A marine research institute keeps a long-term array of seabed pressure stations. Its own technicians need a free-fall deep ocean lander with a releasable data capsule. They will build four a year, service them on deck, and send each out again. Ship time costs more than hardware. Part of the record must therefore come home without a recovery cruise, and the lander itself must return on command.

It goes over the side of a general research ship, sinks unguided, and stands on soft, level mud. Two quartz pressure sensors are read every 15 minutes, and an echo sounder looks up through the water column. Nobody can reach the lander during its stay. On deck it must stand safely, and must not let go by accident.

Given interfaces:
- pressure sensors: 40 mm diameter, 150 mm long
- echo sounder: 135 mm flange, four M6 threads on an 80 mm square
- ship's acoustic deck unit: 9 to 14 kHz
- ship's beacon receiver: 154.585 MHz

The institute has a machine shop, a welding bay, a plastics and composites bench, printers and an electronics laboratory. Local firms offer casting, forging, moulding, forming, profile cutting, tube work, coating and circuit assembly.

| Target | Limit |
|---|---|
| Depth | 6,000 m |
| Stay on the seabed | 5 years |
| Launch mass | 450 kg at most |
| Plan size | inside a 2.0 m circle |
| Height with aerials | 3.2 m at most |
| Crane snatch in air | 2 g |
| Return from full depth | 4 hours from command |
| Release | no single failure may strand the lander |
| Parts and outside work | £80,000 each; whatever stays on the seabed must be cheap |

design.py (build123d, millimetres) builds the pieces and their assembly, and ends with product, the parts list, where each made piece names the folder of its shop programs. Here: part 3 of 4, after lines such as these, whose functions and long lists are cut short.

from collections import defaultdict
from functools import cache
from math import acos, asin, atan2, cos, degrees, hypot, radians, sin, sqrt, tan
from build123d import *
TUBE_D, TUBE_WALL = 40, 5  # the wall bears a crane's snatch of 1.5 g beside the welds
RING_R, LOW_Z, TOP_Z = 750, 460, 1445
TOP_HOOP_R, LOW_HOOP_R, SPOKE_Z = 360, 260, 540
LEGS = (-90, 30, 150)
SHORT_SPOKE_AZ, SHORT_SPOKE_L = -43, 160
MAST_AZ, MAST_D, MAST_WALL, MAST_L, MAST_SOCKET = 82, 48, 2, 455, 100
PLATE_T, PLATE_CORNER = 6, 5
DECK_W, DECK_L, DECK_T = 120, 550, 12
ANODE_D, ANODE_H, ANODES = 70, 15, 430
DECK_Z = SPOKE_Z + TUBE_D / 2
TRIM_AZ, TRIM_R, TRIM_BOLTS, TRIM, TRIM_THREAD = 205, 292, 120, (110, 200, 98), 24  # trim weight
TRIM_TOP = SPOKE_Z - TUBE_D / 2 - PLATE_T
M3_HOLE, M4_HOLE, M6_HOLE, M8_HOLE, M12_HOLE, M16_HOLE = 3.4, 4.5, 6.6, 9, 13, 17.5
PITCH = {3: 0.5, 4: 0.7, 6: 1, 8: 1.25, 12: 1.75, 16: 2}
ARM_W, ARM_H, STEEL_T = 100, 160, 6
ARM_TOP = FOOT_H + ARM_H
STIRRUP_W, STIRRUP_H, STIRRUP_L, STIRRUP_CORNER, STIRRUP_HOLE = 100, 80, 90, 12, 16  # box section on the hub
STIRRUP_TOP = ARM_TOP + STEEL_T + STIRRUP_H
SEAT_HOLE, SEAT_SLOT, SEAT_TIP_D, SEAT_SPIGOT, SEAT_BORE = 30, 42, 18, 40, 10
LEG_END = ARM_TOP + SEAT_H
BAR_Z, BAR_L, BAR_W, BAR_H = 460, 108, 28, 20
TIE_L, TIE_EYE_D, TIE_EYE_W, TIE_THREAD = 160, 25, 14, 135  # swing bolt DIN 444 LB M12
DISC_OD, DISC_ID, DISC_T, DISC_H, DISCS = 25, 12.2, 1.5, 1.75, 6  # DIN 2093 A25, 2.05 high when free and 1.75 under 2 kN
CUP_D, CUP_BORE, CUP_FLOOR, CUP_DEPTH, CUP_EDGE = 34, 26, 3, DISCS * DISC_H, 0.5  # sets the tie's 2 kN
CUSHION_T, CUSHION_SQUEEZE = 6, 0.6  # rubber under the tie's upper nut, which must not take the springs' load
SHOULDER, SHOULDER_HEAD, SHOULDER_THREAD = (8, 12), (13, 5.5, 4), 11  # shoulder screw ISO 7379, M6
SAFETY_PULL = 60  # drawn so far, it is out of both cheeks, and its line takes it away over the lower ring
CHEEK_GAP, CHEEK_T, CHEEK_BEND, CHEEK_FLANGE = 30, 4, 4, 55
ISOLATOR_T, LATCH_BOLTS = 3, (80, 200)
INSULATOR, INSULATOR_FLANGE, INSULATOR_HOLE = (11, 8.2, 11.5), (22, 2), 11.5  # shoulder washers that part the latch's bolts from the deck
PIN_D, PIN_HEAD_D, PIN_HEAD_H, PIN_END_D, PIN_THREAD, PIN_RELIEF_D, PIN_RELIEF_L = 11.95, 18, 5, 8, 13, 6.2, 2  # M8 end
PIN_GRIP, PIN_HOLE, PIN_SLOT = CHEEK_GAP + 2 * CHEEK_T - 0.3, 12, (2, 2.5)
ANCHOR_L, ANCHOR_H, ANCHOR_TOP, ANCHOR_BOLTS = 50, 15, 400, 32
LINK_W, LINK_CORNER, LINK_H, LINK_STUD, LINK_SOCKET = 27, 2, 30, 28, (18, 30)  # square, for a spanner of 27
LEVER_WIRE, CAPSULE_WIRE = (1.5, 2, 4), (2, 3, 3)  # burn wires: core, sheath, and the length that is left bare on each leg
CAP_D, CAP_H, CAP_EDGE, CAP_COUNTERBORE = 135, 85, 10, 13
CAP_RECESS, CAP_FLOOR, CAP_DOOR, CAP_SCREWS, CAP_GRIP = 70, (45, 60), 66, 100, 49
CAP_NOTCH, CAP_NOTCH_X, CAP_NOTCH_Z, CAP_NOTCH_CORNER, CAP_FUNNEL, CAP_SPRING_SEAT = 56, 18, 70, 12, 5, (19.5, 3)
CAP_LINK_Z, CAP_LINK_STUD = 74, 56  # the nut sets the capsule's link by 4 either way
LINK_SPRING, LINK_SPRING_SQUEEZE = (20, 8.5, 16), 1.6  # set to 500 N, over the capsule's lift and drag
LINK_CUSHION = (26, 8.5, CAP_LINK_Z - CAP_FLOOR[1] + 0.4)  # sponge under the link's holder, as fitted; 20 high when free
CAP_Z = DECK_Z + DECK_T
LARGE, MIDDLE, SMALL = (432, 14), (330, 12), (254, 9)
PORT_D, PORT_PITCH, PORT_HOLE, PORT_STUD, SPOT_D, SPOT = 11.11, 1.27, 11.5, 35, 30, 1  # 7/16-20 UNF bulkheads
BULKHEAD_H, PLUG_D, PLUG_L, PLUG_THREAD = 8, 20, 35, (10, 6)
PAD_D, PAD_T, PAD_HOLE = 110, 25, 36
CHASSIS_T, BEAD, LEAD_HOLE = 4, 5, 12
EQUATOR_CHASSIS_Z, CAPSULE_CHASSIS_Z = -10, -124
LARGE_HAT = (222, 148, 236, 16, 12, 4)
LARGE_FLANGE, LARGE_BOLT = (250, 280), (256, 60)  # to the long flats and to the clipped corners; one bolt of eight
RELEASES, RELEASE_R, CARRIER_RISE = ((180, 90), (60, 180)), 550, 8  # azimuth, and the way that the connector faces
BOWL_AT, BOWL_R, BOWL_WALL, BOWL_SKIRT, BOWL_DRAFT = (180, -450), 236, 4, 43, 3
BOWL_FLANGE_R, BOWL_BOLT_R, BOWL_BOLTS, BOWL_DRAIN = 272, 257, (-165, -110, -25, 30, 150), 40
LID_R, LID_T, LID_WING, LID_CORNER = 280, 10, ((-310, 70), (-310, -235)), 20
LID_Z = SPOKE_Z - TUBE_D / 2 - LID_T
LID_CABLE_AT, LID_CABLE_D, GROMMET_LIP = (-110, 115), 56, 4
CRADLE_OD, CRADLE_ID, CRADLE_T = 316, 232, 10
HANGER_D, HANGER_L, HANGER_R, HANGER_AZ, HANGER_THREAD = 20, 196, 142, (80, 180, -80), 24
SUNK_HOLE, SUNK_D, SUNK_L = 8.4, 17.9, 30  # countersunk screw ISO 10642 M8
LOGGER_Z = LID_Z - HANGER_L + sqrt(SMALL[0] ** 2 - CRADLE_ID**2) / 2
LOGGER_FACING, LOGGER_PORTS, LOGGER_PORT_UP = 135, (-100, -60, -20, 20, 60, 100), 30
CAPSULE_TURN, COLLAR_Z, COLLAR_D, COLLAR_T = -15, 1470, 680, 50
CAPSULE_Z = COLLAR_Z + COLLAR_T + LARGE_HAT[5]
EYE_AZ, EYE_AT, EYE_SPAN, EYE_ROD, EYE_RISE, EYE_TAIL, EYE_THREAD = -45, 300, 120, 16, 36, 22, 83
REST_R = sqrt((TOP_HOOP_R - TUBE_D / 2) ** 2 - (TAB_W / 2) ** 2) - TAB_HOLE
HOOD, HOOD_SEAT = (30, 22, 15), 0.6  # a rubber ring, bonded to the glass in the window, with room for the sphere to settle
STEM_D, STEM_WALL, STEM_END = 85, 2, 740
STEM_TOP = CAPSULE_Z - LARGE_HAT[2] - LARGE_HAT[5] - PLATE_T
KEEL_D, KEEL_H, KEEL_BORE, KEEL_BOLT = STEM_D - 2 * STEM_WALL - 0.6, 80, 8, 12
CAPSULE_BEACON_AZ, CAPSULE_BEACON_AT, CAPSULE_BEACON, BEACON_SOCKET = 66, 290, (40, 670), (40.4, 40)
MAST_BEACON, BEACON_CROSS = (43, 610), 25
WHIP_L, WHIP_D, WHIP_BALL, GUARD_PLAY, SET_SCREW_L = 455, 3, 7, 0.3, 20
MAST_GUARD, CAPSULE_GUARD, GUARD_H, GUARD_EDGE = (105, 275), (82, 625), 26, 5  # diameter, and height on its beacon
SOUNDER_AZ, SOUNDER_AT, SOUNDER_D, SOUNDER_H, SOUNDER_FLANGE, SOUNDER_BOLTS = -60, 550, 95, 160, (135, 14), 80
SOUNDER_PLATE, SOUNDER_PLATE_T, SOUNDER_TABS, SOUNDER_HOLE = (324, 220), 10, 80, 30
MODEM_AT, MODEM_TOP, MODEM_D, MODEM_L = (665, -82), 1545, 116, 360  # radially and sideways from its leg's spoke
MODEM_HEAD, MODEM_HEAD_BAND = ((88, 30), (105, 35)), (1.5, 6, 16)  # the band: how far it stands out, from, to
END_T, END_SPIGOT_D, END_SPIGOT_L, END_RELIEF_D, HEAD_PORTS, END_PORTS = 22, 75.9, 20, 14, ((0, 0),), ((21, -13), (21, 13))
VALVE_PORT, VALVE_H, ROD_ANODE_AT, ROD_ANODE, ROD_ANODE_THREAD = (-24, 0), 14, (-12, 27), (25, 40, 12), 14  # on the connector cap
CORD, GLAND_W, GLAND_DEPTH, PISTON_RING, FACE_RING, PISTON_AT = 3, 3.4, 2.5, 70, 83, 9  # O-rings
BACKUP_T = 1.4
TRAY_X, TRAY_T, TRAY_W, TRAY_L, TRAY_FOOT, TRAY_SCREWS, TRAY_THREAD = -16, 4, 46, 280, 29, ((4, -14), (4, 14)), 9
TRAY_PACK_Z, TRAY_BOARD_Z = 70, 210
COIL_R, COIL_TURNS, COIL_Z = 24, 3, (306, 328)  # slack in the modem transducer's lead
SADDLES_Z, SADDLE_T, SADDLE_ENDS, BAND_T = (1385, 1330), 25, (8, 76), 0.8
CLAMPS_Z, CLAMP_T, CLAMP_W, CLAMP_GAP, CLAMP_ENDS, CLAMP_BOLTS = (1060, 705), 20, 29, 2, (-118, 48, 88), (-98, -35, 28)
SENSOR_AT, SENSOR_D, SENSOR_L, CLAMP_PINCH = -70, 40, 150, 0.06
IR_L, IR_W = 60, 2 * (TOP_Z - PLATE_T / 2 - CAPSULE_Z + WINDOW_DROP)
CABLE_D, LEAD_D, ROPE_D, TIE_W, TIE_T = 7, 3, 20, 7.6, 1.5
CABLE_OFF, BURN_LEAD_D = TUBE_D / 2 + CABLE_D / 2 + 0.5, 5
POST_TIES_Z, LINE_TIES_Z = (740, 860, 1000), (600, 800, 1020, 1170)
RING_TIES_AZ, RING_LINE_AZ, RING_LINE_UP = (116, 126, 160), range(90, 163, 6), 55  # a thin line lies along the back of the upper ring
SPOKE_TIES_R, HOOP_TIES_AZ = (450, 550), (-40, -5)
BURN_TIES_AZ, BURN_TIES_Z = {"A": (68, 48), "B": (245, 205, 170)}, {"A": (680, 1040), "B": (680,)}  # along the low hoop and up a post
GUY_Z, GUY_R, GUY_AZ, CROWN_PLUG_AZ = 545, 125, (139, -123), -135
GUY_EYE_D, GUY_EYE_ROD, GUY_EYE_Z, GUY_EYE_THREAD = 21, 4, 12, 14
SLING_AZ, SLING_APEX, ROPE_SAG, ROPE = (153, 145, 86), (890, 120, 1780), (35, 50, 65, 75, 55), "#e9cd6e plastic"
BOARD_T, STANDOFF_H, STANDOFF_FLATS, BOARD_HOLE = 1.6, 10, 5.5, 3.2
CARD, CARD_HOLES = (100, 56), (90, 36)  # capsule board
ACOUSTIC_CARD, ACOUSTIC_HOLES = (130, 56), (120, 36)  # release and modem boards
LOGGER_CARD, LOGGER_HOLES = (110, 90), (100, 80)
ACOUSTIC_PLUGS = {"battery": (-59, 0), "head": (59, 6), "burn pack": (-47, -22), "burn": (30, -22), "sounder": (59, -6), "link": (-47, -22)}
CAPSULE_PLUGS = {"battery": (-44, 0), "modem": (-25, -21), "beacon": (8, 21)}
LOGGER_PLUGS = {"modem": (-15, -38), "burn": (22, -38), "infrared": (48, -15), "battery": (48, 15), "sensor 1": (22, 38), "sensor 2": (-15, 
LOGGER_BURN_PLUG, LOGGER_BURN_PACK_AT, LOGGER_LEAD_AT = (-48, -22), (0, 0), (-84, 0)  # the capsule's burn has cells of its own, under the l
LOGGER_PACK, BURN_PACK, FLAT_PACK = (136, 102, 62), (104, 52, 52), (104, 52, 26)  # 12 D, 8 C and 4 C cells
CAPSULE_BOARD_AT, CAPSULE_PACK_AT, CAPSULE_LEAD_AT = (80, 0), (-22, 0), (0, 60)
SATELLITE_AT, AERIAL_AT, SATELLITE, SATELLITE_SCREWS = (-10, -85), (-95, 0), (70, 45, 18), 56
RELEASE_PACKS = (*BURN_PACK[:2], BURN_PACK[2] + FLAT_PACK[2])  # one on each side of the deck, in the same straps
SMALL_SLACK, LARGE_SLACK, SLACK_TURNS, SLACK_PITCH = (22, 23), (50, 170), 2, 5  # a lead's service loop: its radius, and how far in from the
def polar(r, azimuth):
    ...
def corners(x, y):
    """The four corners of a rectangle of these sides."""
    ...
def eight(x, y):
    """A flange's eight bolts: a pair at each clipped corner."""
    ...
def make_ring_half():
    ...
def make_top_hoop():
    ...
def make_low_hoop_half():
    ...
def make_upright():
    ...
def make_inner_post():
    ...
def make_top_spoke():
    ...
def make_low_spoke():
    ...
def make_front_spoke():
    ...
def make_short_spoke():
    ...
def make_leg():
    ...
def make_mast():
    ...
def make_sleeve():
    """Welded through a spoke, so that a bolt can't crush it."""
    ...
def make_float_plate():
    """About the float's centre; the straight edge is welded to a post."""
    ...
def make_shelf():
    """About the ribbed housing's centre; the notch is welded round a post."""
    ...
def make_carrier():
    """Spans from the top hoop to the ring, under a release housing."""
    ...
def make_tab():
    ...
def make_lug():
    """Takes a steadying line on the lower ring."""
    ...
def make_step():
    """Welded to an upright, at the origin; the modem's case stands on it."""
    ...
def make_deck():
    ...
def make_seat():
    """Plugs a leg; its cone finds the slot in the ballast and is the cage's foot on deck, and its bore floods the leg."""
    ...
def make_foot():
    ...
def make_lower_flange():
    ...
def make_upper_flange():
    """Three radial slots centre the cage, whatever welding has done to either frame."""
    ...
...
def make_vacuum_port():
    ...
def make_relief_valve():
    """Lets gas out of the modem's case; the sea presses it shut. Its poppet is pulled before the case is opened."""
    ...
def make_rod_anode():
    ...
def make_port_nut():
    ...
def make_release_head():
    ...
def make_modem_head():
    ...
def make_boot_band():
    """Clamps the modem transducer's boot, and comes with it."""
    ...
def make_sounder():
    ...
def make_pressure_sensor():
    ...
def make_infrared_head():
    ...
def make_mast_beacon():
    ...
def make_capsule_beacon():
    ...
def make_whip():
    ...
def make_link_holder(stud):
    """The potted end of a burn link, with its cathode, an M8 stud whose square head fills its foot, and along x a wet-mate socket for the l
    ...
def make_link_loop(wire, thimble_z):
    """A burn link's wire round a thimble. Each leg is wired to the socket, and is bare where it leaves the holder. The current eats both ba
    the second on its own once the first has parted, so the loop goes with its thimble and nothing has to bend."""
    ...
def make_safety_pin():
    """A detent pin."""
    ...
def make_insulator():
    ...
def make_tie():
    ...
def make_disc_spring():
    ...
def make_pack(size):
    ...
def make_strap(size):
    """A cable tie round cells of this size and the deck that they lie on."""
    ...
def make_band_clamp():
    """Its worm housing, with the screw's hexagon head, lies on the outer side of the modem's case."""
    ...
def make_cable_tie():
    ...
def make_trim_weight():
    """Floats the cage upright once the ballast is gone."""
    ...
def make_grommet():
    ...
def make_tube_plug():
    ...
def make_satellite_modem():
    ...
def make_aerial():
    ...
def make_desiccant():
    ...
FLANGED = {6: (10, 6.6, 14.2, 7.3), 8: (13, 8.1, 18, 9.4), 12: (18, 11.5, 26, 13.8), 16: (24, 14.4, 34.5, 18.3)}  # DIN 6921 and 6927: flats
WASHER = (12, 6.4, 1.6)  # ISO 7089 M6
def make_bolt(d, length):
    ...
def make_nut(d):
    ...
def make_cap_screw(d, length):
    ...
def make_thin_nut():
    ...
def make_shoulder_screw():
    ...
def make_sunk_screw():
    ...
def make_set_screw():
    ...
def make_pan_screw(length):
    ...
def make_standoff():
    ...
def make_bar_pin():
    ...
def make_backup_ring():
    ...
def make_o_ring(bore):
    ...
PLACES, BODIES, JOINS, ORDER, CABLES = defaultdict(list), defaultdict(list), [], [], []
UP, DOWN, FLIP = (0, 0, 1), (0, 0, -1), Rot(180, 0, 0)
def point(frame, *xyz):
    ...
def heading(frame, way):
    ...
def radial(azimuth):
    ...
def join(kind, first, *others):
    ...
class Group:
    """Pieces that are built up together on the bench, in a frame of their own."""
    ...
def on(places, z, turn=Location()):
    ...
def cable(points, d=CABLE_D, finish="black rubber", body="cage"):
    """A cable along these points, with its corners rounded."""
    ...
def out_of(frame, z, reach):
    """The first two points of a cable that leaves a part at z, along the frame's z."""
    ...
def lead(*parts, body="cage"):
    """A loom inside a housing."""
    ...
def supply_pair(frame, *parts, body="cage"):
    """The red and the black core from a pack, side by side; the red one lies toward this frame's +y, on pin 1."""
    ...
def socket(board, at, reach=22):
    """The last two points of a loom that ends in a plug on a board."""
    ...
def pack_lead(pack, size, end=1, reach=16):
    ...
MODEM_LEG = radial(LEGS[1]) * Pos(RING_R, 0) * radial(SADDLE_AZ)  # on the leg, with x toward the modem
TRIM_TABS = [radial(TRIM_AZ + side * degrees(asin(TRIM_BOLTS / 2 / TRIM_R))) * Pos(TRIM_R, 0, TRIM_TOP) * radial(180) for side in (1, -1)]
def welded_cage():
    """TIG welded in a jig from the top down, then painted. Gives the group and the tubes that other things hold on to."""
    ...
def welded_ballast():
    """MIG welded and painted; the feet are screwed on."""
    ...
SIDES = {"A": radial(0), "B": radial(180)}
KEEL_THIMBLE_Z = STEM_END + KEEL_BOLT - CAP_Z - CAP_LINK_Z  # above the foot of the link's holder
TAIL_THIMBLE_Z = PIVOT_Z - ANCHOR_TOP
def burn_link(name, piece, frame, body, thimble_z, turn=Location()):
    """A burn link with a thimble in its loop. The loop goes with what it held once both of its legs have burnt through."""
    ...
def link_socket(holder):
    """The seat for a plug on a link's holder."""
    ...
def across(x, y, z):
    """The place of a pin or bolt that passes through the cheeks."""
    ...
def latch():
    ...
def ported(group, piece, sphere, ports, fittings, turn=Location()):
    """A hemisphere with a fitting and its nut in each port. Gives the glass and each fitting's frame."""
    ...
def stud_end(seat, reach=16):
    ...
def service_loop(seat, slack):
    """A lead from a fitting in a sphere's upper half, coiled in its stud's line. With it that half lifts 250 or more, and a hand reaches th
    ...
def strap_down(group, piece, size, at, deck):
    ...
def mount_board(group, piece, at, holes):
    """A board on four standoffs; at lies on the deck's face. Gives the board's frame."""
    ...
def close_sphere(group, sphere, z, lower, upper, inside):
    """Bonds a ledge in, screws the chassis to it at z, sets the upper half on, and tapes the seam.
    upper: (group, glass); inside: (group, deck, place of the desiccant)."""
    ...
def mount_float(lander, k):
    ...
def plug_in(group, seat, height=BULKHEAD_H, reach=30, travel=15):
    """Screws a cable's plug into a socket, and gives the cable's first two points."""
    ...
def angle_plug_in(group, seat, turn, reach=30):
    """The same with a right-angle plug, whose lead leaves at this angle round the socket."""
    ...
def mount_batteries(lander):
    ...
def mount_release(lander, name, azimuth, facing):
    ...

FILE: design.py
def mount_logger(lander):
    """Gives, for each of the logger's six cables, its points from above the lid down to its plug."""
    frame = Pos(*BOWL_AT, LOGGER_Z) * radial(LOGGER_FACING)
    sphere, top, inside = Group("logger sphere", frame), Group("logger sphere's top", frame), Group("logger chassis", frame * Pos(0, 0, EQUATOR_CHASSIS_Z))
    lower, _ = ported(sphere, "Glass 254", SMALL, POLE, ["Vacuum port"], FLIP)
    upper, seats = ported(top, "Logger glass", SMALL, LOGGER_PORT_PLACES, ["Bulkhead"] * len(LOGGER_PORTS))
    deck = inside.put("Logger chassis")
    pack = strap_down(inside, "Flat pack", FLAT_PACK, Pos(*LOGGER_BURN_PACK_AT) * FLIP, deck)
    board = mount_board(inside, "Logger board", Pos(0, 0, CHASSIS_T), LOGGER_HOLES)
    through = [point(inside.frame, *LOGGER_LEAD_AT, z) for z in (-FLAT_PACK[2] / 2, 40)]
    supply_pair(board, pack_lead(pack, FLAT_PACK, -1)[:1], through, socket(board, LOGGER_BURN_PLUG, 24))
    close_sphere(sphere, SMALL, EQUATOR_CHASSIS_Z, lower, (top, upper), (inside, deck, (-75, -40)))
    ways, hole = {}, Pos(*BOWL_AT) * Pos(*LID_CABLE_AT) * radial(LOGGER_FACING)
    for (name, at), seat, azimuth in zip(LOGGER_PLUGS.items(), seats, LOGGER_PORTS):
        lead(service_loop(seat, SMALL_SLACK), socket(board, at, 18))
        slot = polar(LID_CABLE_D / 4, 180 - 1.5 * azimuth)
        round_about = [point(frame, *polar(205, azimuth * 0.55), 105)] * (abs(azimuth) > 90)
        ways[name] = (plug_in(sphere, seat) + round_about + [point(hole, *slot, z) for z in (LID_Z - 40, DECK_Z + 45)])[::-1]
    lid = Group("logger on its lid", Pos(*BOWL_AT, LID_Z))
    lid.put("Lid")
    lid.put("Grommet", Pos(*LID_CABLE_AT), travel=20)
    lid.step([lid.place("Hanger", at) for at in on(HANGERS, -HANGER_L)], DOWN)
    lid.put_all("Hanger screw", on(HANGERS, LID_T), 40)
    join("glue", upper, lid.put("Pad", FLIP))
    lid.take(sphere, DOWN, 300)
    lid.put("Cradle", Pos(0, 0, -HANGER_L - CRADLE_T), DOWN, 100)
    lid.bolt(8, 30, on(HANGERS, -HANGER_L - CRADLE_T, FLIP))
    inward = lambda r, z: (*polar(r, degrees(atan2(BOWL_AT[1], BOWL_AT[0])) + 180), z)  # past the lower ring
    lander.take(lid, path=[(0, 0, -18), inward(45, 0), (0, 0, -400)])
    lander.bolt(8, 65, on(LID_MOUNTS, SPOKE_Z + TUBE_D / 2), TUBE_D + LID_T)
    lander.put("Bowl", Pos(*BOWL_AT, LID_Z) * FLIP, path=[(0, 0, -22), inward(30, -6), (0, 0, -400)])
    lander.bolt(8, 25, on(around(BOWL_AT, [polar(BOWL_BOLT_R, a) for a in BOWL_BOLTS]), LID_Z + LID_T), LID_T + BOWL_WALL)
    return ways


def mount_modem(lander, leg):
    """The acoustic modem, which also drives the echo sounder. Gives the ends of its two cables.
    The head goes on first, and its lead hangs out of the open end; there it is plugged to the board, and coils up as the tray goes in."""
    frame = radial(LEGS[1]) * Pos(*MODEM_AT, MODEM_TOP - MODEM_L)
    case, insides = Group("modem", frame), Group("modem's insides", frame)
    tube = case.put("Modem tube")

    def sealed(group, piece, at):
        group.put(piece, at)
        group.put("Face ring", at * Pos(0, 0, GLAND_DEPTH / 2), tuple(heading(at, DOWN)))
        group.put("Backup ring", at * Pos(0, 0, -PISTON_AT - GLAND_W / 2 - BACKUP_T), in_place="opened")
        group.put("Piston ring", at * Pos(0, 0, -PISTON_AT), tuple(heading(at, DOWN)))
        return [at * Pos(*xy, END_T) for xy in MODEM_SCREWS]

    lid = Group("modem's head cap", frame)
    screws = sealed(lid, "Head cap", Pos(0, 0, MODEM_L))
    case.take(lid, UP)
    case.put_all("Cap screw", screws, 40)
    head = Pos(0, 0, MODEM_L + END_T)
    case.step([case.place("Modem transducer", head), case.place("Boot band", head * Pos(0, 0, MODEM_HEAD[0][1] + MODEM_HEAD_BAND[1]))], UP)
    screws = sealed(insides, "Connector cap", FLIP)
    seats = [FLIP * Pos(*xy, END_T) for xy in END_PORTS]
    insides.put_all("Bulkhead", seats)
    insides.put("Relief valve", FLIP * Pos(*VALVE_PORT, END_T))
    floor = Pos(0, 0, END_SPIGOT_L)
    tray = insides.put("Tray", floor)
    insides.put_all("Tray screw", on(TRAY_SCREWS, END_SPIGOT_L + TRAY_T), 15)
    face = lambda z: floor * Plane((TRAY_X + TRAY_T, 0, z), (0, 0, 1), (1, 0, 0)).location
    pack = strap_down(insides, "Flat pack", FLAT_PACK, face(TRAY_PACK_Z), tray)
    board = mount_board(insides, "Modem board", face(TRAY_BOARD_Z), ACOUSTIC_HOLES)
    case.take(insides, DOWN, MODEM_L)
    case.put_all("Cap screw", screws, 40)
    case.put("Rod anode", FLIP * Pos(*ROD_ANODE_AT, END_T))
    supply_pair(board, pack_lead(pack, FLAT_PACK, 1, 10), socket(board, ACOUSTIC_PLUGS["battery"]))
    steps, (low, high) = 6 * COIL_TURNS, COIL_Z
    coil = [point(frame, *polar(COIL_R, 60 * k), high + (low - high) * k / steps) for k in range(steps + 1)]
    lead(out_of(frame * Pos(0, 0, MODEM_L) * FLIP, 0, MODEM_L - high), coil, socket(board, ACOUSTIC_PLUGS["head"]))
    lead(stud_end(frame * seats[0], 130), socket(board, ACOUSTIC_PLUGS["link"], 18))
    lead(stud_end(frame * seats[1], 130), [point(board, x, -2, 26) for x in (-40, 45)], socket(board, ACOUSTIC_PLUGS["sounder"], 24))
    saddles = [lander.put("Saddle", MODEM_LEG * Pos(0, 0, z), tuple(heading(MODEM_LEG, (1, 0, 0))), 20) for z in SADDLES_Z]
    lander.take(case, UP, 500)
    for z, saddle in zip(SADDLES_Z, saddles):
        join("clamp", lander.put("Band clamp", MODEM_LEG * Pos(0, 0, z), in_place="wound"), tube, leg, saddle)
    return [plug_in(lander, frame * seat, reach=45) for seat in seats]


def mount_sounder(lander):
    frame = radial(SOUNDER_AZ) * Pos(SOUNDER_AT, 0, TOP_Z + PLATE_T / 2)
    unit = Group("echo sounder", frame)
    unit.put("Sounder plate")
    unit.put("Echo sounder", Pos(0, 0, SOUNDER_PLATE_T))
    unit.bolt(6, 20, on(corners(SOUNDER_BOLTS, SOUNDER_BOLTS), 0, FLIP))
    lander.take(unit, UP)
    for head in on(SOUNDER_MOUNTS, SOUNDER_PLATE_T):
        lander.bolt(8, 30, [frame * head], SOUNDER_PLATE_T + PLATE_T, 20)
    return plug_in(lander, frame * Pos(0, 0, SOUNDER_PLATE_T) * FLIP, 0)


def mount_sensor(lander, z, leg):
    frame = radial(LEGS[2]) * Pos(RING_R, 0, z)
    side = lambda way: tuple(heading(frame, (0, way, 0)))
    foot = frame * Pos(SENSOR_AT, 0, (CLAMP_T - SENSOR_L) / 2)
    halves = [lander.put("Clamp cap", frame, side(1))]
    sensor = lander.put("Pressure sensor", foot, side(-1))
    halves.append(lander.put("Clamp", frame * Pos(0, 0, CLAMP_T) * FLIP, side(-1)))
    lander.bolt(6, 50, [frame * Pos(x, CLAMP_W, CLAMP_T / 2) * Rot(-90, 0, 0) for x in CLAMP_BOLTS])
    for half in halves:
        join("clamp", half, leg, sensor)
    return plug_in(lander, foot, SENSOR_L)

def top_beacon(group, piece, guard_piece, foot, size, guard_size):
    """A beacon with its whip and its guard ring."""
    unit = Group(piece.lower(), group.frame * foot, group.body)
    unit.put(piece)
    unit.put(guard_piece, Pos(0, 0, guard_size[1]), travel=size[1])
    unit.put("Set screw", Pos(size[0] / 2 + SET_SCREW_L, 0, guard_size[1] + GUARD_H / 2) * Rot(0, 90, 0))
    unit.put("Whip", Pos(0, 0, size[1]))
    group.take(unit, UP, MAST_SOCKET + 20)


def capsule():
    frame = radial(CAPSULE_TURN) * Pos(0, 0, CAPSULE_Z)
    group = lambda name, at=Location(): Group(name, frame * at, "capsule")
    sphere, top, inside = group("capsule sphere"), group("capsule sphere's top"), group("capsule chassis", radial(EYE_AZ) * Pos(0, 0, CAPSULE_CHASSIS_Z))
    lower, _ = ported(sphere, "Capsule glass", LARGE, POLE, ["Vacuum port"], FLIP)
    upper, (seat,) = ported(top, "Capsule glass", LARGE, POLE, ["Bulkhead"])
    deck = inside.put("Capsule chassis")
    pack = strap_down(inside, "Flat pack", FLAT_PACK, Pos(*CAPSULE_PACK_AT) * FLIP, deck)
    board = mount_board(inside, "Capsule board", Pos(*CAPSULE_BOARD_AT, CHASSIS_T), CARD_HOLES)
    inside.put("Satellite modem", Pos(*SATELLITE_AT, CHASSIS_T))
    inside.put_all("Deck screw", on(SATELLITE_HOLES, 0, FLIP), 15)
    inside.put("Aerial", Pos(*AERIAL_AT, CHASSIS_T))
    inside.put("Nut M6", Pos(*AERIAL_AT) * FLIP, travel=15)
    modem = inside.frame * Pos(*SATELLITE_AT, CHASSIS_T + SATELLITE[2] / 2)
    through = [point(inside.frame, *xyz) for xyz in ((55, 50, -16), (*CAPSULE_LEAD_AT, -16), (*CAPSULE_LEAD_AT, 38))]
    supply_pair(board, pack_lead(pack, FLAT_PACK, 1, 22), through, socket(board, CAPSULE_PLUGS["battery"]), body="capsule")
    lead([point(modem, SATELLITE[0] / 2 + x, 0, 0) for x in (0, 20)], socket(board, CAPSULE_PLUGS["modem"]), body="capsule")
    lead([point(modem, -SATELLITE[0] / 2 - x, 0, 0) for x in (0, 50)], [point(inside.frame, AERIAL_AT[0], y, CHASSIS_T + 6) for y in (-40, -10)], body="capsule")
    lead(service_loop(seat, LARGE_SLACK), socket(board, CAPSULE_PLUGS["beacon"], 60), body="capsule")
    close_sphere(sphere, LARGE, CAPSULE_CHASSIS_Z, lower, (top, upper), (inside, deck, (-40, 95)))

    stem, whole = group("stem weldment", Pos(0, 0, -CAPSULE_Z)), group("capsule")
    join("weld", stem.put("Stem flange", Pos(0, 0, STEM_TOP)), stem.put("Stem", Pos(0, 0, STEM_END) * radial(-CAPSULE_TURN), DOWN))
    wall, crown = LARGE_HAT[5], LARGE_HAT[2]
    whole.put("Collar", Pos(0, 0, -wall - COLLAR_T))
    eye = radial(EYE_AZ) * Pos(EYE_AT, 0, -wall) * radial(90)
    lifting = group("lifting eye")
    lifting.put("Lifting eye", eye)
    lifting.step([lifting.place("Thin nut", at) for at in on(EYE_FEET, -wall)], DOWN, 80)
    whole.take(lifting, UP, 80)
    whole.put_all("Nut M16", on(EYE_FEET, -wall - COLLAR_T, FLIP), 25)
    whole.put("Capsule base", FLIP, UP, 300)
    whole.take(stem, DOWN)
    whole.bolt(8, 25, on(STEM_BOLTS, -crown), wall + PLATE_T)
    whole.put("Pad", FLIP * Pos(0, 0, crown - PAD_T), UP, 300)
    whole.take(sphere, UP, 300)
    join("glue", lower, whole.put("Window hood", FLIP * WINDOW * Pos(0, 0, LARGE[0] / 2 - HOOD_SEAT), travel=20))  # keys the sphere to the window
    plug = angle_plug_in(whole, seat, CROWN_PLUG_AZ)  # locked while the sphere lies open
    whole.put("Crown pad", Pos(0, 0, crown - PAD_T))
    cover = group("capsule's cover")
    cover.put("Capsule top")
    cover.put_all("Eye bolt", on(GUY_EYES, crown + wall), 20)
    cover.put_all("Nut M6", on(GUY_EYES, crown, FLIP), 15)
    whole.take(cover, UP, 300)
    whole.bolt(8, 70, on(eight(*LARGE_BOLT), wall), 2 * wall + COLLAR_T)
    foot = Pos(*polar(CAPSULE_BEACON_AT, CAPSULE_BEACON_AZ), -wall - BEACON_SOCKET[1])
    top_beacon(whole, "Capsule beacon", "Capsule guard", foot, CAPSULE_BEACON, CAPSULE_GUARD)
    whole.bolt(8, 25, [foot * Pos(0, 0, BEACON_SOCKET[1] - COLLAR_T) * FLIP])
    whole.put("Keel", Pos(0, 0, STEM_END - CAPSULE_Z) * radial(-CAPSULE_TURN), DOWN, 100)
    link = burn_link("capsule's link", "Capsule link", Pos(0, 0, CAP_Z + CAP_LINK_Z), "capsule", KEEL_THIMBLE_Z)  # rigged on the bench, with the stem's end in view
    link.put("Link cushion", Pos(0, 0, CAP_FLOOR[1] - CAP_LINK_Z), DOWN, body="cage")
    whole.take(link, DOWN)
    whole.bolt(8, 100, [frame.inverse() * Pos(0, STEM_D / 2, STEM_END + KEEL_BOLT) * Rot(-90, 0, 0)], STEM_D)
    beacon_side = lambda x, y, z: point(frame * foot * radial(CAPSULE_BEACON_AZ), -CAPSULE_BEACON[0] / 2 - x, y, z)
    for side, at in zip((1, -1), GUY_EYES):  # two cords steady the beacon
        cable([beacon_side(0, side * 6, GUY_Z), point(frame, *at, crown + wall + GUY_EYE_Z + GUY_EYE_D / 2)], LEAD_D, "dark grey plastic", "capsule")
    over = [point(frame, *polar(r, a), crown + wall + z) for r, a, z in ((125, -88, 5), (140, -45, 5), (150, 0, 5), (215, 50, -50))]
    cable(plug + over + [beacon_side(x, 0, BEACON_SOCKET[1] + crown / 2) for x in (35, 0)], BURN_LEAD_D, body="capsule")
    return whole


def lay_cables(lander, tubes, logger, battery, releases, links, modem, sounder, sensors):
    """The outside cables, as moulded leads along the tubes."""
    front, right, left = (radial(a) for a in LEGS)
    along = lambda frame, *points: [point(frame, *p) for p in points]
    circle = lambda r, z, *azimuths: [(*polar(r, a), z) for a in azimuths]
    over_front = [(-70, -305, DECK_Z + 20), (20, -305, DECK_Z + 45)]
    cable(battery + [(-235, -290, LOW_Z - 25), (-175, -270, DECK_Z + 20)] + over_front[:1] + logger["battery"])
    for k, (start, z) in enumerate(zip(sensors, CLAMPS_Z)):
        side, level = 62 + 10 * k, SPOKE_Z + 9 * k
        way = along(left, (RING_R + SENSOR_AT, side, z + 150), (RING_R + SENSOR_AT, side, level + 50), (600, CABLE_OFF, level), (300, CABLE_OFF, level))
        cable(start + way + circle(LOW_HOOP_R + CABLE_OFF + 6, level, 180, 205, 230) + over_front[:1] + logger[f"sensor {k + 1}"])
    infrared = radial(SOUNDER_AZ) * Pos(REST_R, 0, TOP_Z - PLATE_T / 2) * FLIP
    cable(out_of(infrared, IR_W, 50) + along(front, (TOP_HOOP_R, CABLE_OFF, 1250), (TOP_HOOP_R, CABLE_OFF, 680)) + logger["infrared"])
    down = along(right, (TOP_HOOP_R + CABLE_OFF, 0, 900), (TOP_HOOP_R + CABLE_OFF, 0, 690), (TOP_HOOP_R + CABLE_OFF, -50, 610), (320, -70, DECK_Z + 10))
    cable(modem[0] + down + circle(LOW_HOOP_R, DECK_Z + 10, 0, -25, -50) + logger["modem"])
    under = TOP_Z - CABLE_OFF
    beside = along(right, (MODEM_AT[0] - 110, -40, under), (MODEM_AT[0] - 110, -40, modem[1][1].Z - 15))
    cable(sounder + circle(TOP_HOOP_R + 20, under - 25, SOUNDER_AZ) + circle(TOP_HOOP_R, under, -45, -25, -5, 15) + beside + modem[1][::-1])
    clear = {"A": along(right, (405, 45, TOP_Z + 110), (405, 45, TOP_Z - 120)),
             "B": along(radial(RELEASES[0][0]), (400, 175, TOP_Z + 90), (400, 175, TOP_Z - 90), (400, 20, 1300)) + along(left, (TOP_HOOP_R, CABLE_OFF, TOP_Z - 120))}
    inside = LOW_HOOP_R - CABLE_OFF
    for name, leg, end in (("A", LEGS[1], 74), ("B", LEGS[2], 254)):  # each burn lead is tied down a post and round the low hoop, to a hand's breadth from its plug
        way = along(radial(leg), (TOP_HOOP_R, CABLE_OFF, 1200), (TOP_HOOP_R, CABLE_OFF, 620), (inside - 10, CABLE_OFF, 600))
        way += circle(inside, SPOKE_Z, *range(leg + 14, end + 1, 10)) + along(SIDES[name], (40, inside - 15, 490), (45, LOW_HOOP_R + 15, 450))
        cable(releases[name] + clear[name] + way + links[name][::-1], BURN_LEAD_D)
        for z in BURN_TIES_Z[name]:
            join("tie", lander.put("Cable tie", radial(leg) * Pos(TOP_HOOP_R, 0, z) * radial(90), in_place="tied"), tubes["post", leg])
        for a in BURN_TIES_AZ[name]:
            at = radial(a) * Pos(LOW_HOOP_R, -TIE_W / 2, SPOKE_Z) * Rot(-90, 0, 0) * radial(180)
            join("tie", lander.put("Cable tie", at, in_place="tied"), tubes["low hoop"][a > 180])
    for a, turn in zip(LEGS, (90, 0, 90)):
        for z in POST_TIES_Z:
            join("tie", lander.put("Cable tie", radial(a) * Pos(TOP_HOOP_R, 0, z) * radial(turn), in_place="tied"), tubes["post", a])
    for r in SPOKE_TIES_R:
        join("tie", lander.put("Cable tie", left * Pos(r, 0, SPOKE_Z) * Rot(0, 90, 0) * radial(90), in_place="tied"), tubes["spoke", LEGS[2]])
    for a in HOOP_TIES_AZ:
        join("tie", lander.put("Cable tie", radial(a) * Pos(TOP_HOOP_R, TIE_W / 2, TOP_Z) * Rot(90, 0, 0) * radial(-90), in_place="tied"), tubes["top hoop"])
    out, up = polar(CABLE_OFF, RING_LINE_UP)
    cable(circle(RING_R + out, TOP_Z + up, *RING_LINE_AZ), BURN_LEAD_D, "dark grey plastic")
    for a in RING_TIES_AZ:
        at = radial(a) * Pos(RING_R, TIE_W / 2, TOP_Z) * Rot(90, 0, 0) * radial(RING_LINE_UP)
        join("tie", lander.put("Cable tie", at, in_place="tied"), tubes["top ring"][0])
    for z in LINE_TIES_Z:
        join("tie", lander.put("Cable tie", front * Pos(RING_R, 0, z) * radial(90), in_place="tied"), tubes[LEGS[0]])


def rig_ropes():
    """The sling, the recovery rope and its line, which is stowed down the front leg.
    Each rope's end takes a turn behind an upright, so that it can't slide to the middle of a span."""

    def hitch(azimuth, z, d, *angles):
        return [point(radial(azimuth + k * 0.25) * Pos(RING_R, 0, z), x, 0, y) for k, a in enumerate(angles) for x, y in [polar((TUBE_D + d) / 2 * 1.42, a)]]

    turn = lambda azimuth: hitch(azimuth, TOP_Z, ROPE_D, 45, 135, 225, 315, 45)
    behind, first, second = SLING_AZ
    cable(turn(behind)[::-1] + turn(first)[::-1] + [(*polar(*SLING_APEX[:2]), SLING_APEX[2])] + turn(second)[::-1], ROPE_D, ROPE)
    sag = [(*polar(RING_R + 35, a), TOP_Z - drop) for a, drop in zip(range(-76, -36, 9), ROPE_SAG)]
    cable(turn(-94) + turn(-84) + sag + turn(-35) + turn(-27), ROPE_D, ROPE)
    stowed = [point(radial(LEGS[0]), RING_R, y, z) for y, z in ((60, TOP_Z - 90), (CABLE_OFF, TOP_Z - 280), (CABLE_OFF, LOW_Z + 110))]
    cable(hitch(-86.5, TOP_Z, CABLE_D, 225, 135, 45, 315) + stowed + hitch(-85, LOW_Z, CABLE_D, 45, 315, 225, 135, 45), CABLE_D, "#b9b070 plastic")


def lay_out():
    lander = Group("lander")
    cage, tubes = welded_cage()
    lander.take(cage)
    join("press", tubes["short"], lander.put("Tube plug", radial(SHORT_SPOKE_AZ) * Pos(LOW_HOOP_R + SHORT_SPOKE_L, 0, SPOKE_Z) * Rot(0, 90, 0)))
    for a in LEGS:
        lander.put("Seat", radial(a) * Pos(RING_R, 0, ARM_TOP), DOWN)
        lander.bolt(6, 50, [radial(a) * Pos(RING_R - TUBE_D / 2, 0, LEG_END + SEAT_SPIGOT / 2) * Rot(0, -90, 0)], TUBE_D)
        lander.put("Rest", radial(a) * Pos(REST_R, 0, TOP_Z + PLATE_T / 2))
        lander.bolt(8, 25, [radial(a) * Pos(REST_R, 0, TOP_Z - PLATE_T / 2) * FLIP], room=60)
    infrared = radial(SOUNDER_AZ) * Pos(REST_R, 0, TOP_Z - PLATE_T / 2)
    lander.put("Infrared head", infrared, DOWN)
    lander.bolt(8, 20, [infrared * Pos(0, 0, PLATE_T)])
    lander.put("Trim weight", radial(TRIM_AZ) * Pos(sqrt(TRIM_R**2 - (TRIM_BOLTS / 2) ** 2), 0, TRIM_TOP), DOWN, 200)
    for at in TRIM_TABS:
        lander.bolt(8, 25, [at * Pos(0, 0, PLATE_T)], room=60)
    logger = mount_logger(lander)
    lander.take(latch(), DOWN, 400)
    lander.put_all("Insulator", on(corners(*LATCH_BOLTS), CAP_Z), 20)
    lander.bolt(8, 35, on(corners(*LATCH_BOLTS), CAP_Z + INSULATOR_FLANGE[1]), INSULATOR_FLANGE[1] + DECK_T + ISOLATOR_T + CHEEK_T)
    for name, side in zip(SIDES, (1, -1)):
        lander.put("Safety pin", across(CHEEK_GAP / 2 + CHEEK_T, side * SAFETY_PLACE[0], SAFETY_PLACE[1]) * Rot(0, 0, 90), travel=SAFETY_PULL, body=f"safety pin {name}")
    links = {name: plug_in(lander, link_socket(side * Pos(0, LINK_Y, ANCHOR_TOP) * radial(90)), 0, 20) for name, side in SIDES.items()}
    cap, spring_z = Group("link cap", Pos(0, 0, CAP_Z)), CAP_FLOOR[0] + CAP_SPRING_SEAT[1] - LINK_SPRING[2]
    cap.put("Link cap")
    cap.put("Link spring", Pos(0, 0, spring_z), DOWN)
    lander.take(cap, UP, 50)
    screws = [(0, side * CAP_SCREWS / 2) for side in (1, -1)]
    lander.put_all("Washer", on(screws, CAP_Z + CAP_GRIP))
    lander.put_all("Link cap screw", on(screws, CAP_Z + CAP_GRIP + WASHER[2]), 100)
    anodes = [(0, side * ANODES / 2) for side in (1, -1)]
    lander.put_all("Anode", on(anodes, CAP_Z), 30)
    lander.bolt(8, 25, on(anodes, CAP_Z + ANODE_H))
    battery = mount_batteries(lander)
    for k in range(3):
        mount_float(lander, k)
    releases = {name: mount_release(lander, name, *release) for name, release in zip("BA", RELEASES)}
    modem, sounder = mount_modem(lander, tubes[LEGS[1]]), mount_sounder(lander)
    sensors = [mount_sensor(lander, z, tubes[LEGS[2]]) for z in CLAMPS_Z]
    foot = radial(MAST_AZ) * Pos(RING_R, 0, TOP_Z + MAST_L - MAST_SOCKET)
    top_beacon(lander, "Mast beacon", "Mast guard", foot, MAST_BEACON, MAST_GUARD)
    lander.bolt(6, 60, [foot * Pos(-MAST_D / 2, 0, BEACON_CROSS) * Rot(0, -90, 0)], MAST_D)
    lay_cables(lander, tubes, logger, battery, releases, links, modem, sounder, sensors)
    rig_ropes()
    lander.take(welded_ballast(), DOWN, 300)
    under, tie_end = STIRRUP_TOP - STEEL_T, BAR_Z - TIE_L
    from_side = lambda top: [(0, 0, tie_end - top - 2), (0, STIRRUP_L, 0)]
    top = under - CUP_DEPTH - CUP_FLOOR
    springs = Group("tie's springs", Pos(0, 0, top), "ballast")
    springs.put("Spring cup")
    for k in range(DISCS):
        springs.put("Disc spring", Pos(0, 0, CUP_FLOOR + (k + 0.5) * DISC_H) * Rot(180 * (k % 2), 0, 0) * Pos(0, 0, -DISC_H / 2), UP, 20)
    lander.take(springs, path=from_side(under))
    lander.put("Nut M12", Pos(0, 0, top) * FLIP, body="ballast", path=from_side(top))
    lander.take(capsule(), UP, 900)  # after the tie, which draws the deck down
    top = spring_z + LINK_SPRING_SQUEEZE
    lander.put("Nut M8", Pos(0, 0, CAP_Z + top) * FLIP, path=[(0, 0, CAP_LINK_Z - CAP_LINK_STUD - top - 2), (CAP_D, 0, 0)])
    plug = plug_in(lander, link_socket(Pos(0, 0, CAP_Z + CAP_LINK_Z)), 0, 45)
    cable(plug + [(110, -90, CAP_Z + 20), (100, -200, DECK_Z + 45)] + logger["burn"], BURN_LEAD_D)
    ORDER.extend(lander.steps)


def copies(piece, shape):
    return [place * shape for place in PLACES[piece]]


BOLTS = {6: (20, 50, 60), 8: (20, 25, 30, 35, 65, 70, 100)}

if __name__ == "__main__":
    lay_out()
    assembly = Compound(children=[
        *copies("Ring half", make_ring_half()),  # Ring half
        *copies("Top hoop", make_top_hoop()),  # Top hoop
        *copies("Low hoop half", make_low_hoop_half()),  # Low hoop half
        *copies("Upright", make_upright()),  # Upright
        *copies("Inner post", make_inner_post()),  # Inner post
        *copies("Top spoke", make_top_spoke()),  # Top spoke
        *copies("Low spoke", make_low_spoke()),  # Low spoke
        *copies("Front spoke", make_front_spoke()),  # Front spoke
        *copies("Short spoke", make_short_spoke()),  # Short spoke
        *copies("Leg", make_leg()),  # Leg
        *copies("Mast", make_mast()),  # Mast
        *copies("Sleeve", make_sleeve()),  # Sleeve
        *copies("Float plate", make_float_plate()),  # Float plate
        *copies("Shelf", make_shelf()),  # Shelf
        *copies("Carrier", make_carrier()),  # Carrier
        *copies("Tab", make_tab()),  # Tab
        *copies("Lug", make_lug()),  # Lug
        *copies("Step", make_step()),  # Step
        *copies("Deck", make_deck()),  # Deck
        *copies("Seat", make_seat()),  # Seat
        *copies("Foot", make_foot()),  # Foot
        *copies("Lower flange", make_lower_flange()),  # Lower flange
        *copies("Upper flange", make_upper_flange()),  # Upper flange
        *copies("Web", make_web()),  # Web
        *copies("Ballast post", make_ballast_post()),  # Ballast post
        *copies("Hub", make_hub()),  # Hub
        *copies("Hub base", make_hub_base()),  # Hub base
        *copies("Hub top", make_hub_top()),  # Hub top
        *copies("Stirrup", make_stirrup()),  # Stirrup
        *copies("Cheek", make_cheek()),  # Cheek
        *copies("Isolator", make_isolator()),  # Isolator
        *copies("Lever", make_lever()),  # Lever
        *copies("Bush", make_bush()),  # Bush
        *copies("Latch pin", make_latch_pin()),  # Latch pin
        *copies("Anchor", make_anchor()),  # Anchor
        *copies("Release bar", make_release_bar()),  # Release bar
        *copies("Spring cup", make_spring_cup()),  # Spring cup
        *copies("Link cap", make_link_cap()),  # Link cap
        *copies("Float shell", make_float_shell()),  # Float shell
        *copies("Capsule top", make_capsule_top()),  # Capsule top
        *copies("Capsule base", make_capsule_base()),  # Capsule base
        *copies("Ribbed shell", make_ribbed_shell()),  # Ribbed shell
        *copies("Release shell", make_release_shell()),  # Release shell
        *copies("Bowl", make_bowl()),  # Bowl
        *copies("Lid", make_lid()),  # Lid
        *copies("Pad", make_pad()),  # Pad
        *copies("Crown pad", make_crown_pad()),  # Crown pad
        *copies("Port pad", make_port_pad()),  # Port pad
        *copies("Neck pad", make_neck_pad()),  # Neck pad
        *copies("Cradle", make_cradle()),  # Cradle
        *copies("Hanger", make_hanger()),  # Hanger
        *copies("Collar", make_collar()),  # Collar
        *copies("Lifting eye", make_lifting_eye()),  # Lifting eye
        *copies("Rest", make_rest()),  # Rest
        *copies("Stem", make_stem()),  # Stem
        *copies("Stem flange", make_stem_flange()),  # Stem flange
        *copies("Keel", make_keel()),  # Keel
        *copies("Thimble", make_thimble()),  # Thimble
        *copies("Mast guard", make_mast_guard()),  # Mast guard
        *copies("Capsule guard", make_capsule_guard()),  # Capsule guard
        *copies("Sounder plate", make_sounder_plate()),  # Sounder plate
        *copies("Modem tube", make_modem_tube()),  # Modem tube
        *copies("Head cap", make_head_cap()),  # Head cap
        *copies("Connector cap", make_connector_cap()),  # Connector cap
        *copies("Tray", make_tray()),  # Tray
        *copies("Saddle", make_saddle()),  # Saddle
        *copies("Clamp", make_clamp()),  # Clamp
        *copies("Clamp cap", make_clamp_cap()),  # Clamp cap
        *copies("Release chassis", make_release_chassis()),  # Release chassis
        *copies("Logger chassis", make_logger_chassis()),  # Logger chassis
        *copies("Battery chassis", make_battery_chassis()),  # Battery chassis
        *copies("Capsule chassis", make_capsule_chassis()),  # Capsule chassis
        *copies("Ledge 254", make_ledge_254()),  # Ledge 254
        *copies("Ledge 330", make_ledge_330()),  # Ledge 330
        *copies("Ledge 432", make_ledge_432()),  # Ledge 432
        *copies("Acoustic board", make_acoustic_board()),  # Acoustic board
        *copies("Modem board", make_modem_board()),  # Modem board
        *copies("Capsule board", make_capsule_board()),  # Capsule board
        *copies("Logger board", make_logger_board()),  # Logger board
        *copies("Bulkhead", make_bulkhead()),  # Bulkhead
        *copies("Plug", make_plug()),  # Plug
        *copies("Angle connector", make_angle_connector()),  # Angle connector
        *copies("Eye bolt", make_eye_bolt()),  # Eye bolt
        *copies("Vacuum port", make_vacuum_port()),  # Vacuum port
        *copies("Relief valve", make_relief_valve()),  # Relief valve
        *copies("Port nut", make_port_nut()),  # Port nut
        *copies("Pressure sensor", make_pressure_sensor()),  # Pressure sensor
        *copies("Infrared head", make_infrared_head()),  # Infrared head
        *copies("Mast beacon", make_mast_beacon()),  # Mast beacon
        *copies("Capsule beacon", make_capsule_beacon()),  # Capsule beacon
        *copies("Whip", make_whip()),  # Whip
        *copies("Link holder", make_link_holder(LINK_STUD)),  # Link holder
        *copies("Tie", make_tie()),  # Tie
        *copies("Disc spring", make_disc_spring()),  # Disc spring
        *copies("Cushion", annulus(DISC_OD, 12, CUSHION_T)),  # Cushion
        *copies("Link spring", annulus(*LINK_SPRING)),  # Link spring
        *copies("Link cushion", annulus(*LINK_CUSHION)),  # Link cushion
        *copies("Safety pin", make_safety_pin()),  # Safety pin
        *copies("Insulator", make_insulator()),  # Insulator
        *copies("Window hood", annulus(*HOOD)),  # Window hood
        *copies("Anode", annulus(ANODE_D, M8_HOLE, ANODE_H)),  # Anode
        *copies("Rod anode", make_rod_anode()),  # Rod anode
        *copies("Band clamp", make_band_clamp()),  # Band clamp
        *copies("Cable tie", make_cable_tie()),  # Cable tie
        *copies("Trim weight", make_trim_weight()),  # Trim weight
        *copies("Grommet", make_grommet()),  # Grommet
        *copies("Tube plug", make_tube_plug()),  # Tube plug
        *copies("Satellite modem", make_satellite_modem()),  # Satellite modem
        *copies("Aerial", make_aerial()),  # Aerial
        *copies("Desiccant", make_desiccant()),  # Desiccant
        *copies("Set screw", make_set_screw()),  # Set screw
        *copies("Standoff", make_standoff()),  # Standoff
        *copies("Bar pin", make_bar_pin()),  # Bar pin
        *copies("Release transducer", make_release_head()),  # Release transducer
        *copies("Modem transducer", make_modem_head()),  # Modem transducer
        *copies("Boot band", make_boot_band()),  # Boot band
        *copies("Echo sounder", make_sounder()),  # Echo sounder
        *copies("Capsule link holder", make_link_holder(CAP_LINK_STUD)),  # Capsule link holder
        *copies("Link loop", make_link_loop(LEVER_WIRE, TAIL_THIMBLE_Z)),  # Link loop
        *copies("Capsule link loop", make_link_loop(CAPSULE_WIRE, KEEL_THIMBLE_Z)),  # Capsule link loop
        *copies("Glass 432", make_float_sphere()),  # Glass 432
        *copies("Capsule glass", make_hemisphere(LARGE, POLE)),  # Capsule glass
        *copies("Glass 330", make_hemisphere(MIDDLE, POLE)),  # Glass 330
        *copies("Glass 254", make_hemisphere(SMALL, POLE)),  # Glass 254
        *copies("Release glass", make_hemisphere(SMALL, RELEASE_PORTS)),  # Release glass
        *copies("Logger glass", make_hemisphere(SMALL, LOGGER_PORT_PLACES)),  # Logger glass
        *copies("Seam tape 432", make_seam_tape(LARGE)),  # Seam tape 432
        *copies("Bead 432", make_bead(LARGE, CAPSULE_CHASSIS_Z)),  # Bead 432
        *copies("Seam tape 330", make_seam_tape(MIDDLE)),  # Seam tape 330
        *copies("Bead 330", make_bead(MIDDLE, EQUATOR_CHASSIS_Z)),  # Bead 330
        *copies("Seam tape 254", make_seam_tape(SMALL)),  # Seam tape 254
        *copies("Bead 254", make_bead(SMALL, EQUATOR_CHASSIS_Z)),  # Bead 254
        *copies("Logger pack", make_pack(LOGGER_PACK)),  # Logger pack
        *copies("Logger pack strap", make_strap(LOGGER_PACK)),  # Logger pack strap
        *copies("Burn pack", make_pack(BURN_PACK)),  # Burn pack
        *copies("Burn pack strap", make_strap(RELEASE_PACKS)),  # Burn pack strap
        *copies("Flat pack", make_pack(FLAT_PACK)),  # Flat pack
        *copies("Flat pack strap", make_strap(FLAT_PACK)),  # Flat pack strap
        *copies("Bolt M6x20", make_bolt(6, 20)),  # Bolt M6x20
        *copies("Bolt M6x50", make_bolt(6, 50)),  # Bolt M6x50
        *copies("Bolt M6x60", make_bolt(6, 60)),  # Bolt M6x60
        *copies("Bolt M8x20", make_bolt(8, 20)),  # Bolt M8x20
        *copies("Bolt M8x25", make_bolt(8, 25)),  # Bolt M8x25
        *copies("Bolt M8x30", make_bolt(8, 30)),  # Bolt M8x30
        *copies("Bolt M8x35", make_bolt(8, 35)),  # Bolt M8x35
        *copies("Bolt M8x65", make_bolt(8, 65)),  # Bolt M8x65
        *copies("Bolt M8x70", make_bolt(8, 70)),  # Bolt M8x70
        *copies("Bolt M8x100", make_bolt(8, 100)),  # Bolt M8x100
        *copies("Nut M6", make_nut(6)),  # Nut M6
        *copies("Nut M8", make_nut(8)),  # Nut M8
        *copies("Nut M12", make_nut(12)),  # Nut M12
        *copies("Nut M16", make_nut(16)),  # Nut M16
        *copies("Thin nut", make_thin_nut()),  # Thin nut
        *copies("Shoulder screw", make_shoulder_screw()),  # Shoulder screw
        *copies("Hanger screw", make_sunk_screw()),  # Hanger screw
        *copies("Foot screw", make_cap_screw(16, 30)),  # Foot screw
        *copies("Cap screw", make_cap_screw(6, 35)),  # Cap screw
        *copies("Link cap screw", make_cap_screw(6, 60)),  # Link cap screw
        *copies("Washer", annulus(*WASHER)),  # Washer
        *copies("Tray screw", make_cap_screw(4, 12)),  # Tray screw

        *copies("Chassis screw", make_cap_screw(4, 12)),  # Chassis screw
        *copies("Deck screw", make_pan_screw(8)),  # Deck screw
        *copies("Board screw", make_pan_screw(6)),  # Board screw
        *copies("Face ring", make_o_ring(FACE_RING)),  # Face ring
        *copies("Piston ring", make_o_ring(PISTON_RING)),  # Piston ring
        *copies("Backup ring", make_backup_ring()),  # Backup ring
    ])

    def made(name, material, finish, **more):
        return {name: {"folder": name.lower().replace(" ", "_"), "material": material, "finish": finish, **more}}

    def bought(name, material, finish, grams, *threads):
        return {"bought": name, "material": material, "finish": finish, "grams": grams, **({"threads": list(threads)} if threads else {})}

    def standard(name, finish="stainless steel", material="stainless steel 316"):
        return {"bought": name, "material": material, "finish": finish}

    def thread(male, d, start, end, at=(0, 0), pitch=None):
        return {"male": male, "d": d, "pitch": pitch or PITCH[d], "from": [*at, start], "to": [*at, end]}

    def glass(sphere, grams, ports=""):
        return bought(f"borosilicate glass hemisphere {sphere[0]} x {sphere[1]}, 6700 m{ports}", "glass", "clear", grams)

    def port(male, start, end, at=(0, 0)):
        return thread(male, PORT_D, start, end, at, PORT_PITCH)

    def plug_thread(male, start, end):
        return thread(male, PLUG_THREAD[0], start, end, pitch=1)

    def listed(names, material, finish):
        return {key: entry for name in names for key, entry in made(name, material, finish).items()}

    ORANGE, PAINT, A4 = "#ee5220 plastic", "#ee5a26 paint", ("stainless steel 316", "stainless steel")
    ALUMINIUM, STEEL, ACETAL, BLACK = "aluminium 6061-T6", "mild steel S235", "acetal (POM)", "black plastic"
    LEVER_LINK = "burn-wire release link with wet-mate socket, short loop, 28 V 1 A, sheathed 1.5 mm alloy 625 wire with 4 mm bare on each leg, 1000 N"
    CAPSULE_LINK = "burn-wire release link with wet-mate socket, long loop, 14 V 0.5 A, sheathed 2 mm alloy 625 wire with 3 mm bare on each leg, 2500 N"
    BURN_WIRE = ("nickel alloy 625", "stainless steel")  # no anode guards it, and it must not corrode under its sheath in five years
    MODEM_TRANSDUCER = "acoustic modem transducer 9 to 14 kHz with O-ring, 6000 m"
    LINK_PLUG = {**plug_thread(False, 0, 0), "from": [LINK_SOCKET[1], 0, LINK_H / 2], "to": [LINK_SOCKET[1] - PLUG_THREAD[1] - 1, 0, LINK_H / 2]}
    pieces = {
        **listed(["Ring half", "Top hoop", "Low hoop half", "Upright", "Inner post", "Top spoke", "Low spoke", "Front spoke", "Short spoke", "Leg", "Mast",
                  "Sleeve", "Float plate", "Shelf", "Carrier", "Tab", "Lug", "Step"], ALUMINIUM, PAINT),
        **made("Deck", ALUMINIUM, PAINT),
        **listed(["Lower flange", "Upper flange", "Web", "Ballast post", "Hub", "Hub base", "Hub top", "Stirrup"], STEEL, "black paint"),
        **made("Foot", STEEL, "#55302b paint"),  # red oxide primer
        **listed(["Float shell", "Capsule top", "Capsule base", "Ribbed shell"], "HDPE", ORANGE),
        **listed(["Release shell", "Collar"], "HDPE", "#f7c81e plastic"),
        **listed(["Bowl", "Lid", "Cradle", "Sounder plate"], "HDPE", "white plastic"),
        **listed(["Pad", "Crown pad", "Port pad", "Neck pad"], "foam", "grey foam"),
        **listed(["Cheek", "Lever", "Release bar", "Spring cup", "Lifting eye", "Keel"], *A4),
        **made("Latch pin", *A4, threads=[thread(True, PIN_END_D, -PIN_GRIP - PIN_RELIEF_L, -PIN_GRIP - PIN_THREAD)]),
        **listed(["Seat", "Isolator", "Anchor", "Link cap", "Rest", "Saddle", "Hanger"], ACETAL, BLACK),
        **listed(["Bush", "Thimble", "Mast guard", "Capsule guard"], ACETAL, "white plastic"),
        **listed(["Clamp", "Clamp cap"], ACETAL, "#7d858c plastic"),
        **listed(["Stem", "Stem flange"], A4[0], "black paint"),
        **listed(["Modem tube", "Head cap", "Connector cap"], ALUMINIUM, "#1d1f24 paint"),  # epoxy over hard anodising
        **made("Tray", "aluminium 5052-H32", "aluminium"),
        **listed(["Release chassis", "Logger chassis", "Battery chassis", "Capsule chassis", "Ledge 254", "Ledge 330", "Ledge 432"], "phenolic laminate", "#a9b48c plastic"),
        **listed(["Acoustic board", "Modem board", "Capsule board", "Logger board"], "FR4", "green plastic"),
        "Glass 432": bought("borosilicate glass flotation sphere 432 x 14, 6700 m, evacuated to 0.3 bar, sealed and taped by its maker", "glass", "clear", 17870),
        "Capsule glass": glass(LARGE, 8850, ", one port"),
        "Glass 330": glass(MIDDLE, 4250, ", one port"),
        "Glass 254": glass(SMALL, 1900, ", one port"),
        "Release glass": glass(SMALL, 1900, ", two ports"),
        "Logger glass": glass(SMALL, 1880, ", six ports"),
        **{f"Seam tape {d}": bought(f"butyl strip under three turns of vinyl tape, 50 wide, for a {d} sphere", "rubber", "black rubber", round(d * 0.4)) for d in (432, 330, 254)},
        **{f"Bead {d}": bought(f"bead of polyurethane sealant in a {d} sphere", "rubber", "grey rubber", round(d * 0.12)) for d in (432, 330, 254)},
        "Bulkhead": bought("wet-mate bulkhead socket, 4 pole, keyed, 7/16-20 UNF, with O-ring, 700 bar, 5 A", *A4, 45, port(True, 0, -PORT_STUD), plug_thread(False, BULKHEAD_H, 1)),
        "Plug": bought("wet-mate cable plug, 4 pole, keyed, with locking sleeve, 700 bar, 5 A", "rubber CR", "black rubber", 25, plug_thread(True, 0, -PLUG_THREAD[1])),
        "Angle connector": bought("wet-mate right-angle cable connector, 4 pole, keyed, with locking sleeve, 700 bar, 5 A", "rubber CR", "black rubber", 35, plug_thread(True, 0, -PLUG_THREAD[1])),
        "Eye bolt": bought("ring bolt M6 x 14, A4", *A4, 12, thread(True, 6, 0, -GUY_EYE_THREAD)),
        "Vacuum port": bought("vacuum port 7/16-20 UNF with O-ring, titanium", "titanium grade 2", "titanium", 22, port(True, 0, -PORT_STUD)),
        "Relief valve": bought("pressure relief valve 7/16-20 UNF with O-ring, opens at 0.7 bar, 6000 m, titanium", "titanium grade 2", "titanium", 24, port(True, 0, -END_T)),
        "Port nut": bought("port nut 7/16-20 UNF with captive disc spring and 4 mm load washer", *A4, 24, port(False, 4, 11)),
        "Release transducer": bought("acoustic transducer 9 to 14 kHz for a glass sphere, 6700 m", "polyurethane", "#2c2c34 plastic", 520, port(True, 0, -PORT_STUD)),
        "Modem transducer": bought(MODEM_TRANSDUCER, "polyurethane", "#24282c plastic", 1100, port(True, 0, -END_T)),
        "Boot band": bought(MODEM_TRANSDUCER, *A4, 35),
        "Echo sounder": bought("inverted echo sounder transducer 12 kHz, 6000 m", "polyurethane", "#77787c plastic", 2900, plug_thread(False, 0, PLUG_THREAD[1] + 1),
                               *[thread(False, 6, 0, SOUNDER_FLANGE[1], at) for at in corners(SOUNDER_BOLTS, SOUNDER_BOLTS)]),
        "Pressure sensor": bought("quartz pressure sensor 690 bar with temperature output, 6 to 16 V, 1.3 mA", "stainless steel 316", "#30343a paint", 750, plug_thread(False, SENSOR_L, SENSOR_L - 7)),
        "Infrared head": bought("potted infrared modem head 870 nm with 38 kHz carrier, 3.3 V, 40 mA sending and 10 uA asleep, with moulded lead, 6000 m", "polyurethane", BLACK, 160, thread(False, 8, 0, -16)),
        "Mast beacon": bought("VHF radio beacon 154.585 MHz and flasher with own cells and pressure switch, 7300 m", "aluminium", "#1c2030 paint", 1700, thread(False, 6, MAST_BEACON[1], MAST_BEACON[1] - 12)),
        "Capsule beacon": bought("VHF radio beacon with own cells, and a pressure switch with a spare contact, 7300 m", "aluminium", "#1c2030 paint", 1500,
                                 thread(False, 6, CAPSULE_BEACON[1], CAPSULE_BEACON[1] - 12), thread(False, 8, 0, 24)),
        "Whip": bought("quarter-wave VHF whip with M6 base", "stainless steel 316", "#6d7880 paint", 70, thread(True, 6, 0, -10)),
        "Link holder": bought(LEVER_LINK, "polyurethane", BLACK, 110, thread(True, 8, 0, -LINK_STUD), LINK_PLUG),
        "Link loop": bought(LEVER_LINK, *BURN_WIRE, 2),
        "Capsule link holder": bought(CAPSULE_LINK, "polyurethane", BLACK, 120, thread(True, 8, 0, -CAP_LINK_STUD), LINK_PLUG),
        "Capsule link loop": bought(CAPSULE_LINK, *BURN_WIRE, 5),
        "Link spring": bought("polyurethane spring 20 x 8.5 x 16, 90 Shore A, 310 N/mm", "rubber", "red rubber", 5),
        "Link cushion": bought("sponge washer 8.5 x 26 x 20, open cell", "foam", "grey foam", 1),
        "Safety pin": bought("detent pin 8 x 40 with ring, stainless, 30 kN double shear", "stainless steel 304", "stainless steel", 24),
        "Insulator": bought("insulating shoulder washer M8, 11 x 11.5 with flange 22 x 2, glass-filled nylon", "PA6-GF30", BLACK, 2),
        "Tie": bought(f"swing bolt DIN 444 LB M12 x {TIE_L}, A4", *A4, 168, thread(True, 12, TIE_THREAD - TIE_L, -TIE_L)),
        "Disc spring": bought("disc spring DIN 2093 A, 25 x 12.2 x 1.5, stainless, set to 2000 N", "stainless spring steel 301", "stainless steel", 4.4),
        "Cushion": bought("rubber washer 12 x 25 x 6, EPDM, 40 Shore A", "rubber EPDM", "black rubber", 3),
        "Window hood": bought("rubber spacer 22 x 30 x 15, neoprene", "rubber CR", "black rubber", 7),
        "Anode": bought("zinc disc anode 70 x 15 with 9 mm hole", "zinc", "zinc", 405),
        "Rod anode": bought("zinc rod anode 25 x 40 with M8 stud", "zinc", "zinc", 145, thread(True, 8, 0, -ROD_ANODE[2])),
        "Logger pack": bought("primary lithium pack, 12 D cells, 14.4 V 51 Ah, with protection fuse, diodes and thermistor", "battery", "blue plastic", 1250),
        "Burn pack": bought("primary lithium pack, 8 C cells, 28.8 V 6 Ah, with protection fuse, diodes and thermistor", "battery", "blue plastic", 440),
        "Flat pack": bought("primary lithium pack, 4 C cells, 14.4 V 6 Ah, with protection fuse, diodes and thermistor", "battery", "blue plastic", 220),
        **{f"{pack} strap": bought(f"nylon cable tie 4.8 x {length}", "PA6", "white plastic", 2) for pack, length in (("Logger pack", 370), ("Burn pack", 300), ("Flat pack", 200))},
        "Cable tie": bought("nylon cable tie 7.6 x 200", "PA6", BLACK, 3),
        "Band clamp": {**bought("worm-drive band clip 25 wide, 150 to 180, A4, band coated with nylon 11 to insulate it", *A4, 130), "flexible": True},
        "Trim weight": bought("lead trim weight 24 kg, epoxy coated, with two M8 inserts", "lead", "dark grey paint", 24000,
                              *[thread(False, 8, 0, -TRIM_THREAD, (0, side * TRIM_BOLTS / 2)) for side in (1, -1)]),
        "Grommet": bought("open grommet 56 x 48, 10 mm panel, EPDM", "rubber EPDM", "black rubber", 20),
        "Tube plug": bought("vented push-in bung 31 for round tube 40 x 5", "rubber silicone", "#ee5220 rubber", 14),
        "Satellite modem": bought("satellite data modem with GPS, 9 to 30 V, 0.6 A", "aluminium", "aluminium", 90, *[thread(False, 3, 0, 6, (side * SATELLITE_SCREWS / 2, 0)) for side in (1, -1)]),
        "Aerial": bought("helical aerial 1.6 GHz on a stalk, M6 stud", "ABS", "white plastic", 45, thread(True, 6, 0, -14)),
        "Desiccant": bought("silica gel bag 10 g, self-adhesive", "card", "white plastic", 10),
        **{f"Bolt M{d}x{length}": bought(f"hex flange bolt DIN 6921 M{d} x {length}, full thread, A4", *A4, round(d * d * (0.0062 * length + 0.02 * d)), thread(True, d, 0, -length))
           for d, lengths in BOLTS.items() for length in lengths},
        **{f"Nut M{d}": bought(f"flange lock nut DIN 6927 M{d}, A4", *A4, round(0.016 * d**3), thread(False, d, 0, sizes[3])) for d, sizes in FLANGED.items()},
        "Thin nut": standard("ISO4035 M16"),
        "Shoulder screw": bought("shoulder screw 8 x 12, M6, ISO 7379, A4", *A4, 12, thread(True, 6, 0, -SHOULDER_THREAD)),
        "Hanger screw": standard(f"ISO10642 M8x{SUNK_L}"),
        "Chassis screw": standard("ISO4762 M4x12"),
        "Foot screw": standard("ISO4762 M16x30", "zinc steel", "steel"),
        "Cap screw": standard("ISO4762 M6x35"),
        "Link cap screw": standard("ISO4762 M6x60"),
        "Washer": standard("ISO7089 M6"),
        "Tray screw": standard("ISO4762 M4x12"),
        "Set screw": standard("ISO4026 M6x20"),
        "Deck screw": standard("ISO7045 M3x8"),
        "Board screw": standard("ISO7045 M3x6"),
        "Bar pin": standard("ISO2338 12x28"),
        "Standoff": bought("hexagon standoff M3 x 10, female-female, 5.5 across flats, brass", "brass", "brass", 1.76, thread(False, 3, 0, 5), thread(False, 3, STANDOFF_H, 5)),
        "Face ring": standard(f"ORING {FACE_RING}x{CORD}", "black rubber", "rubber NBR"),
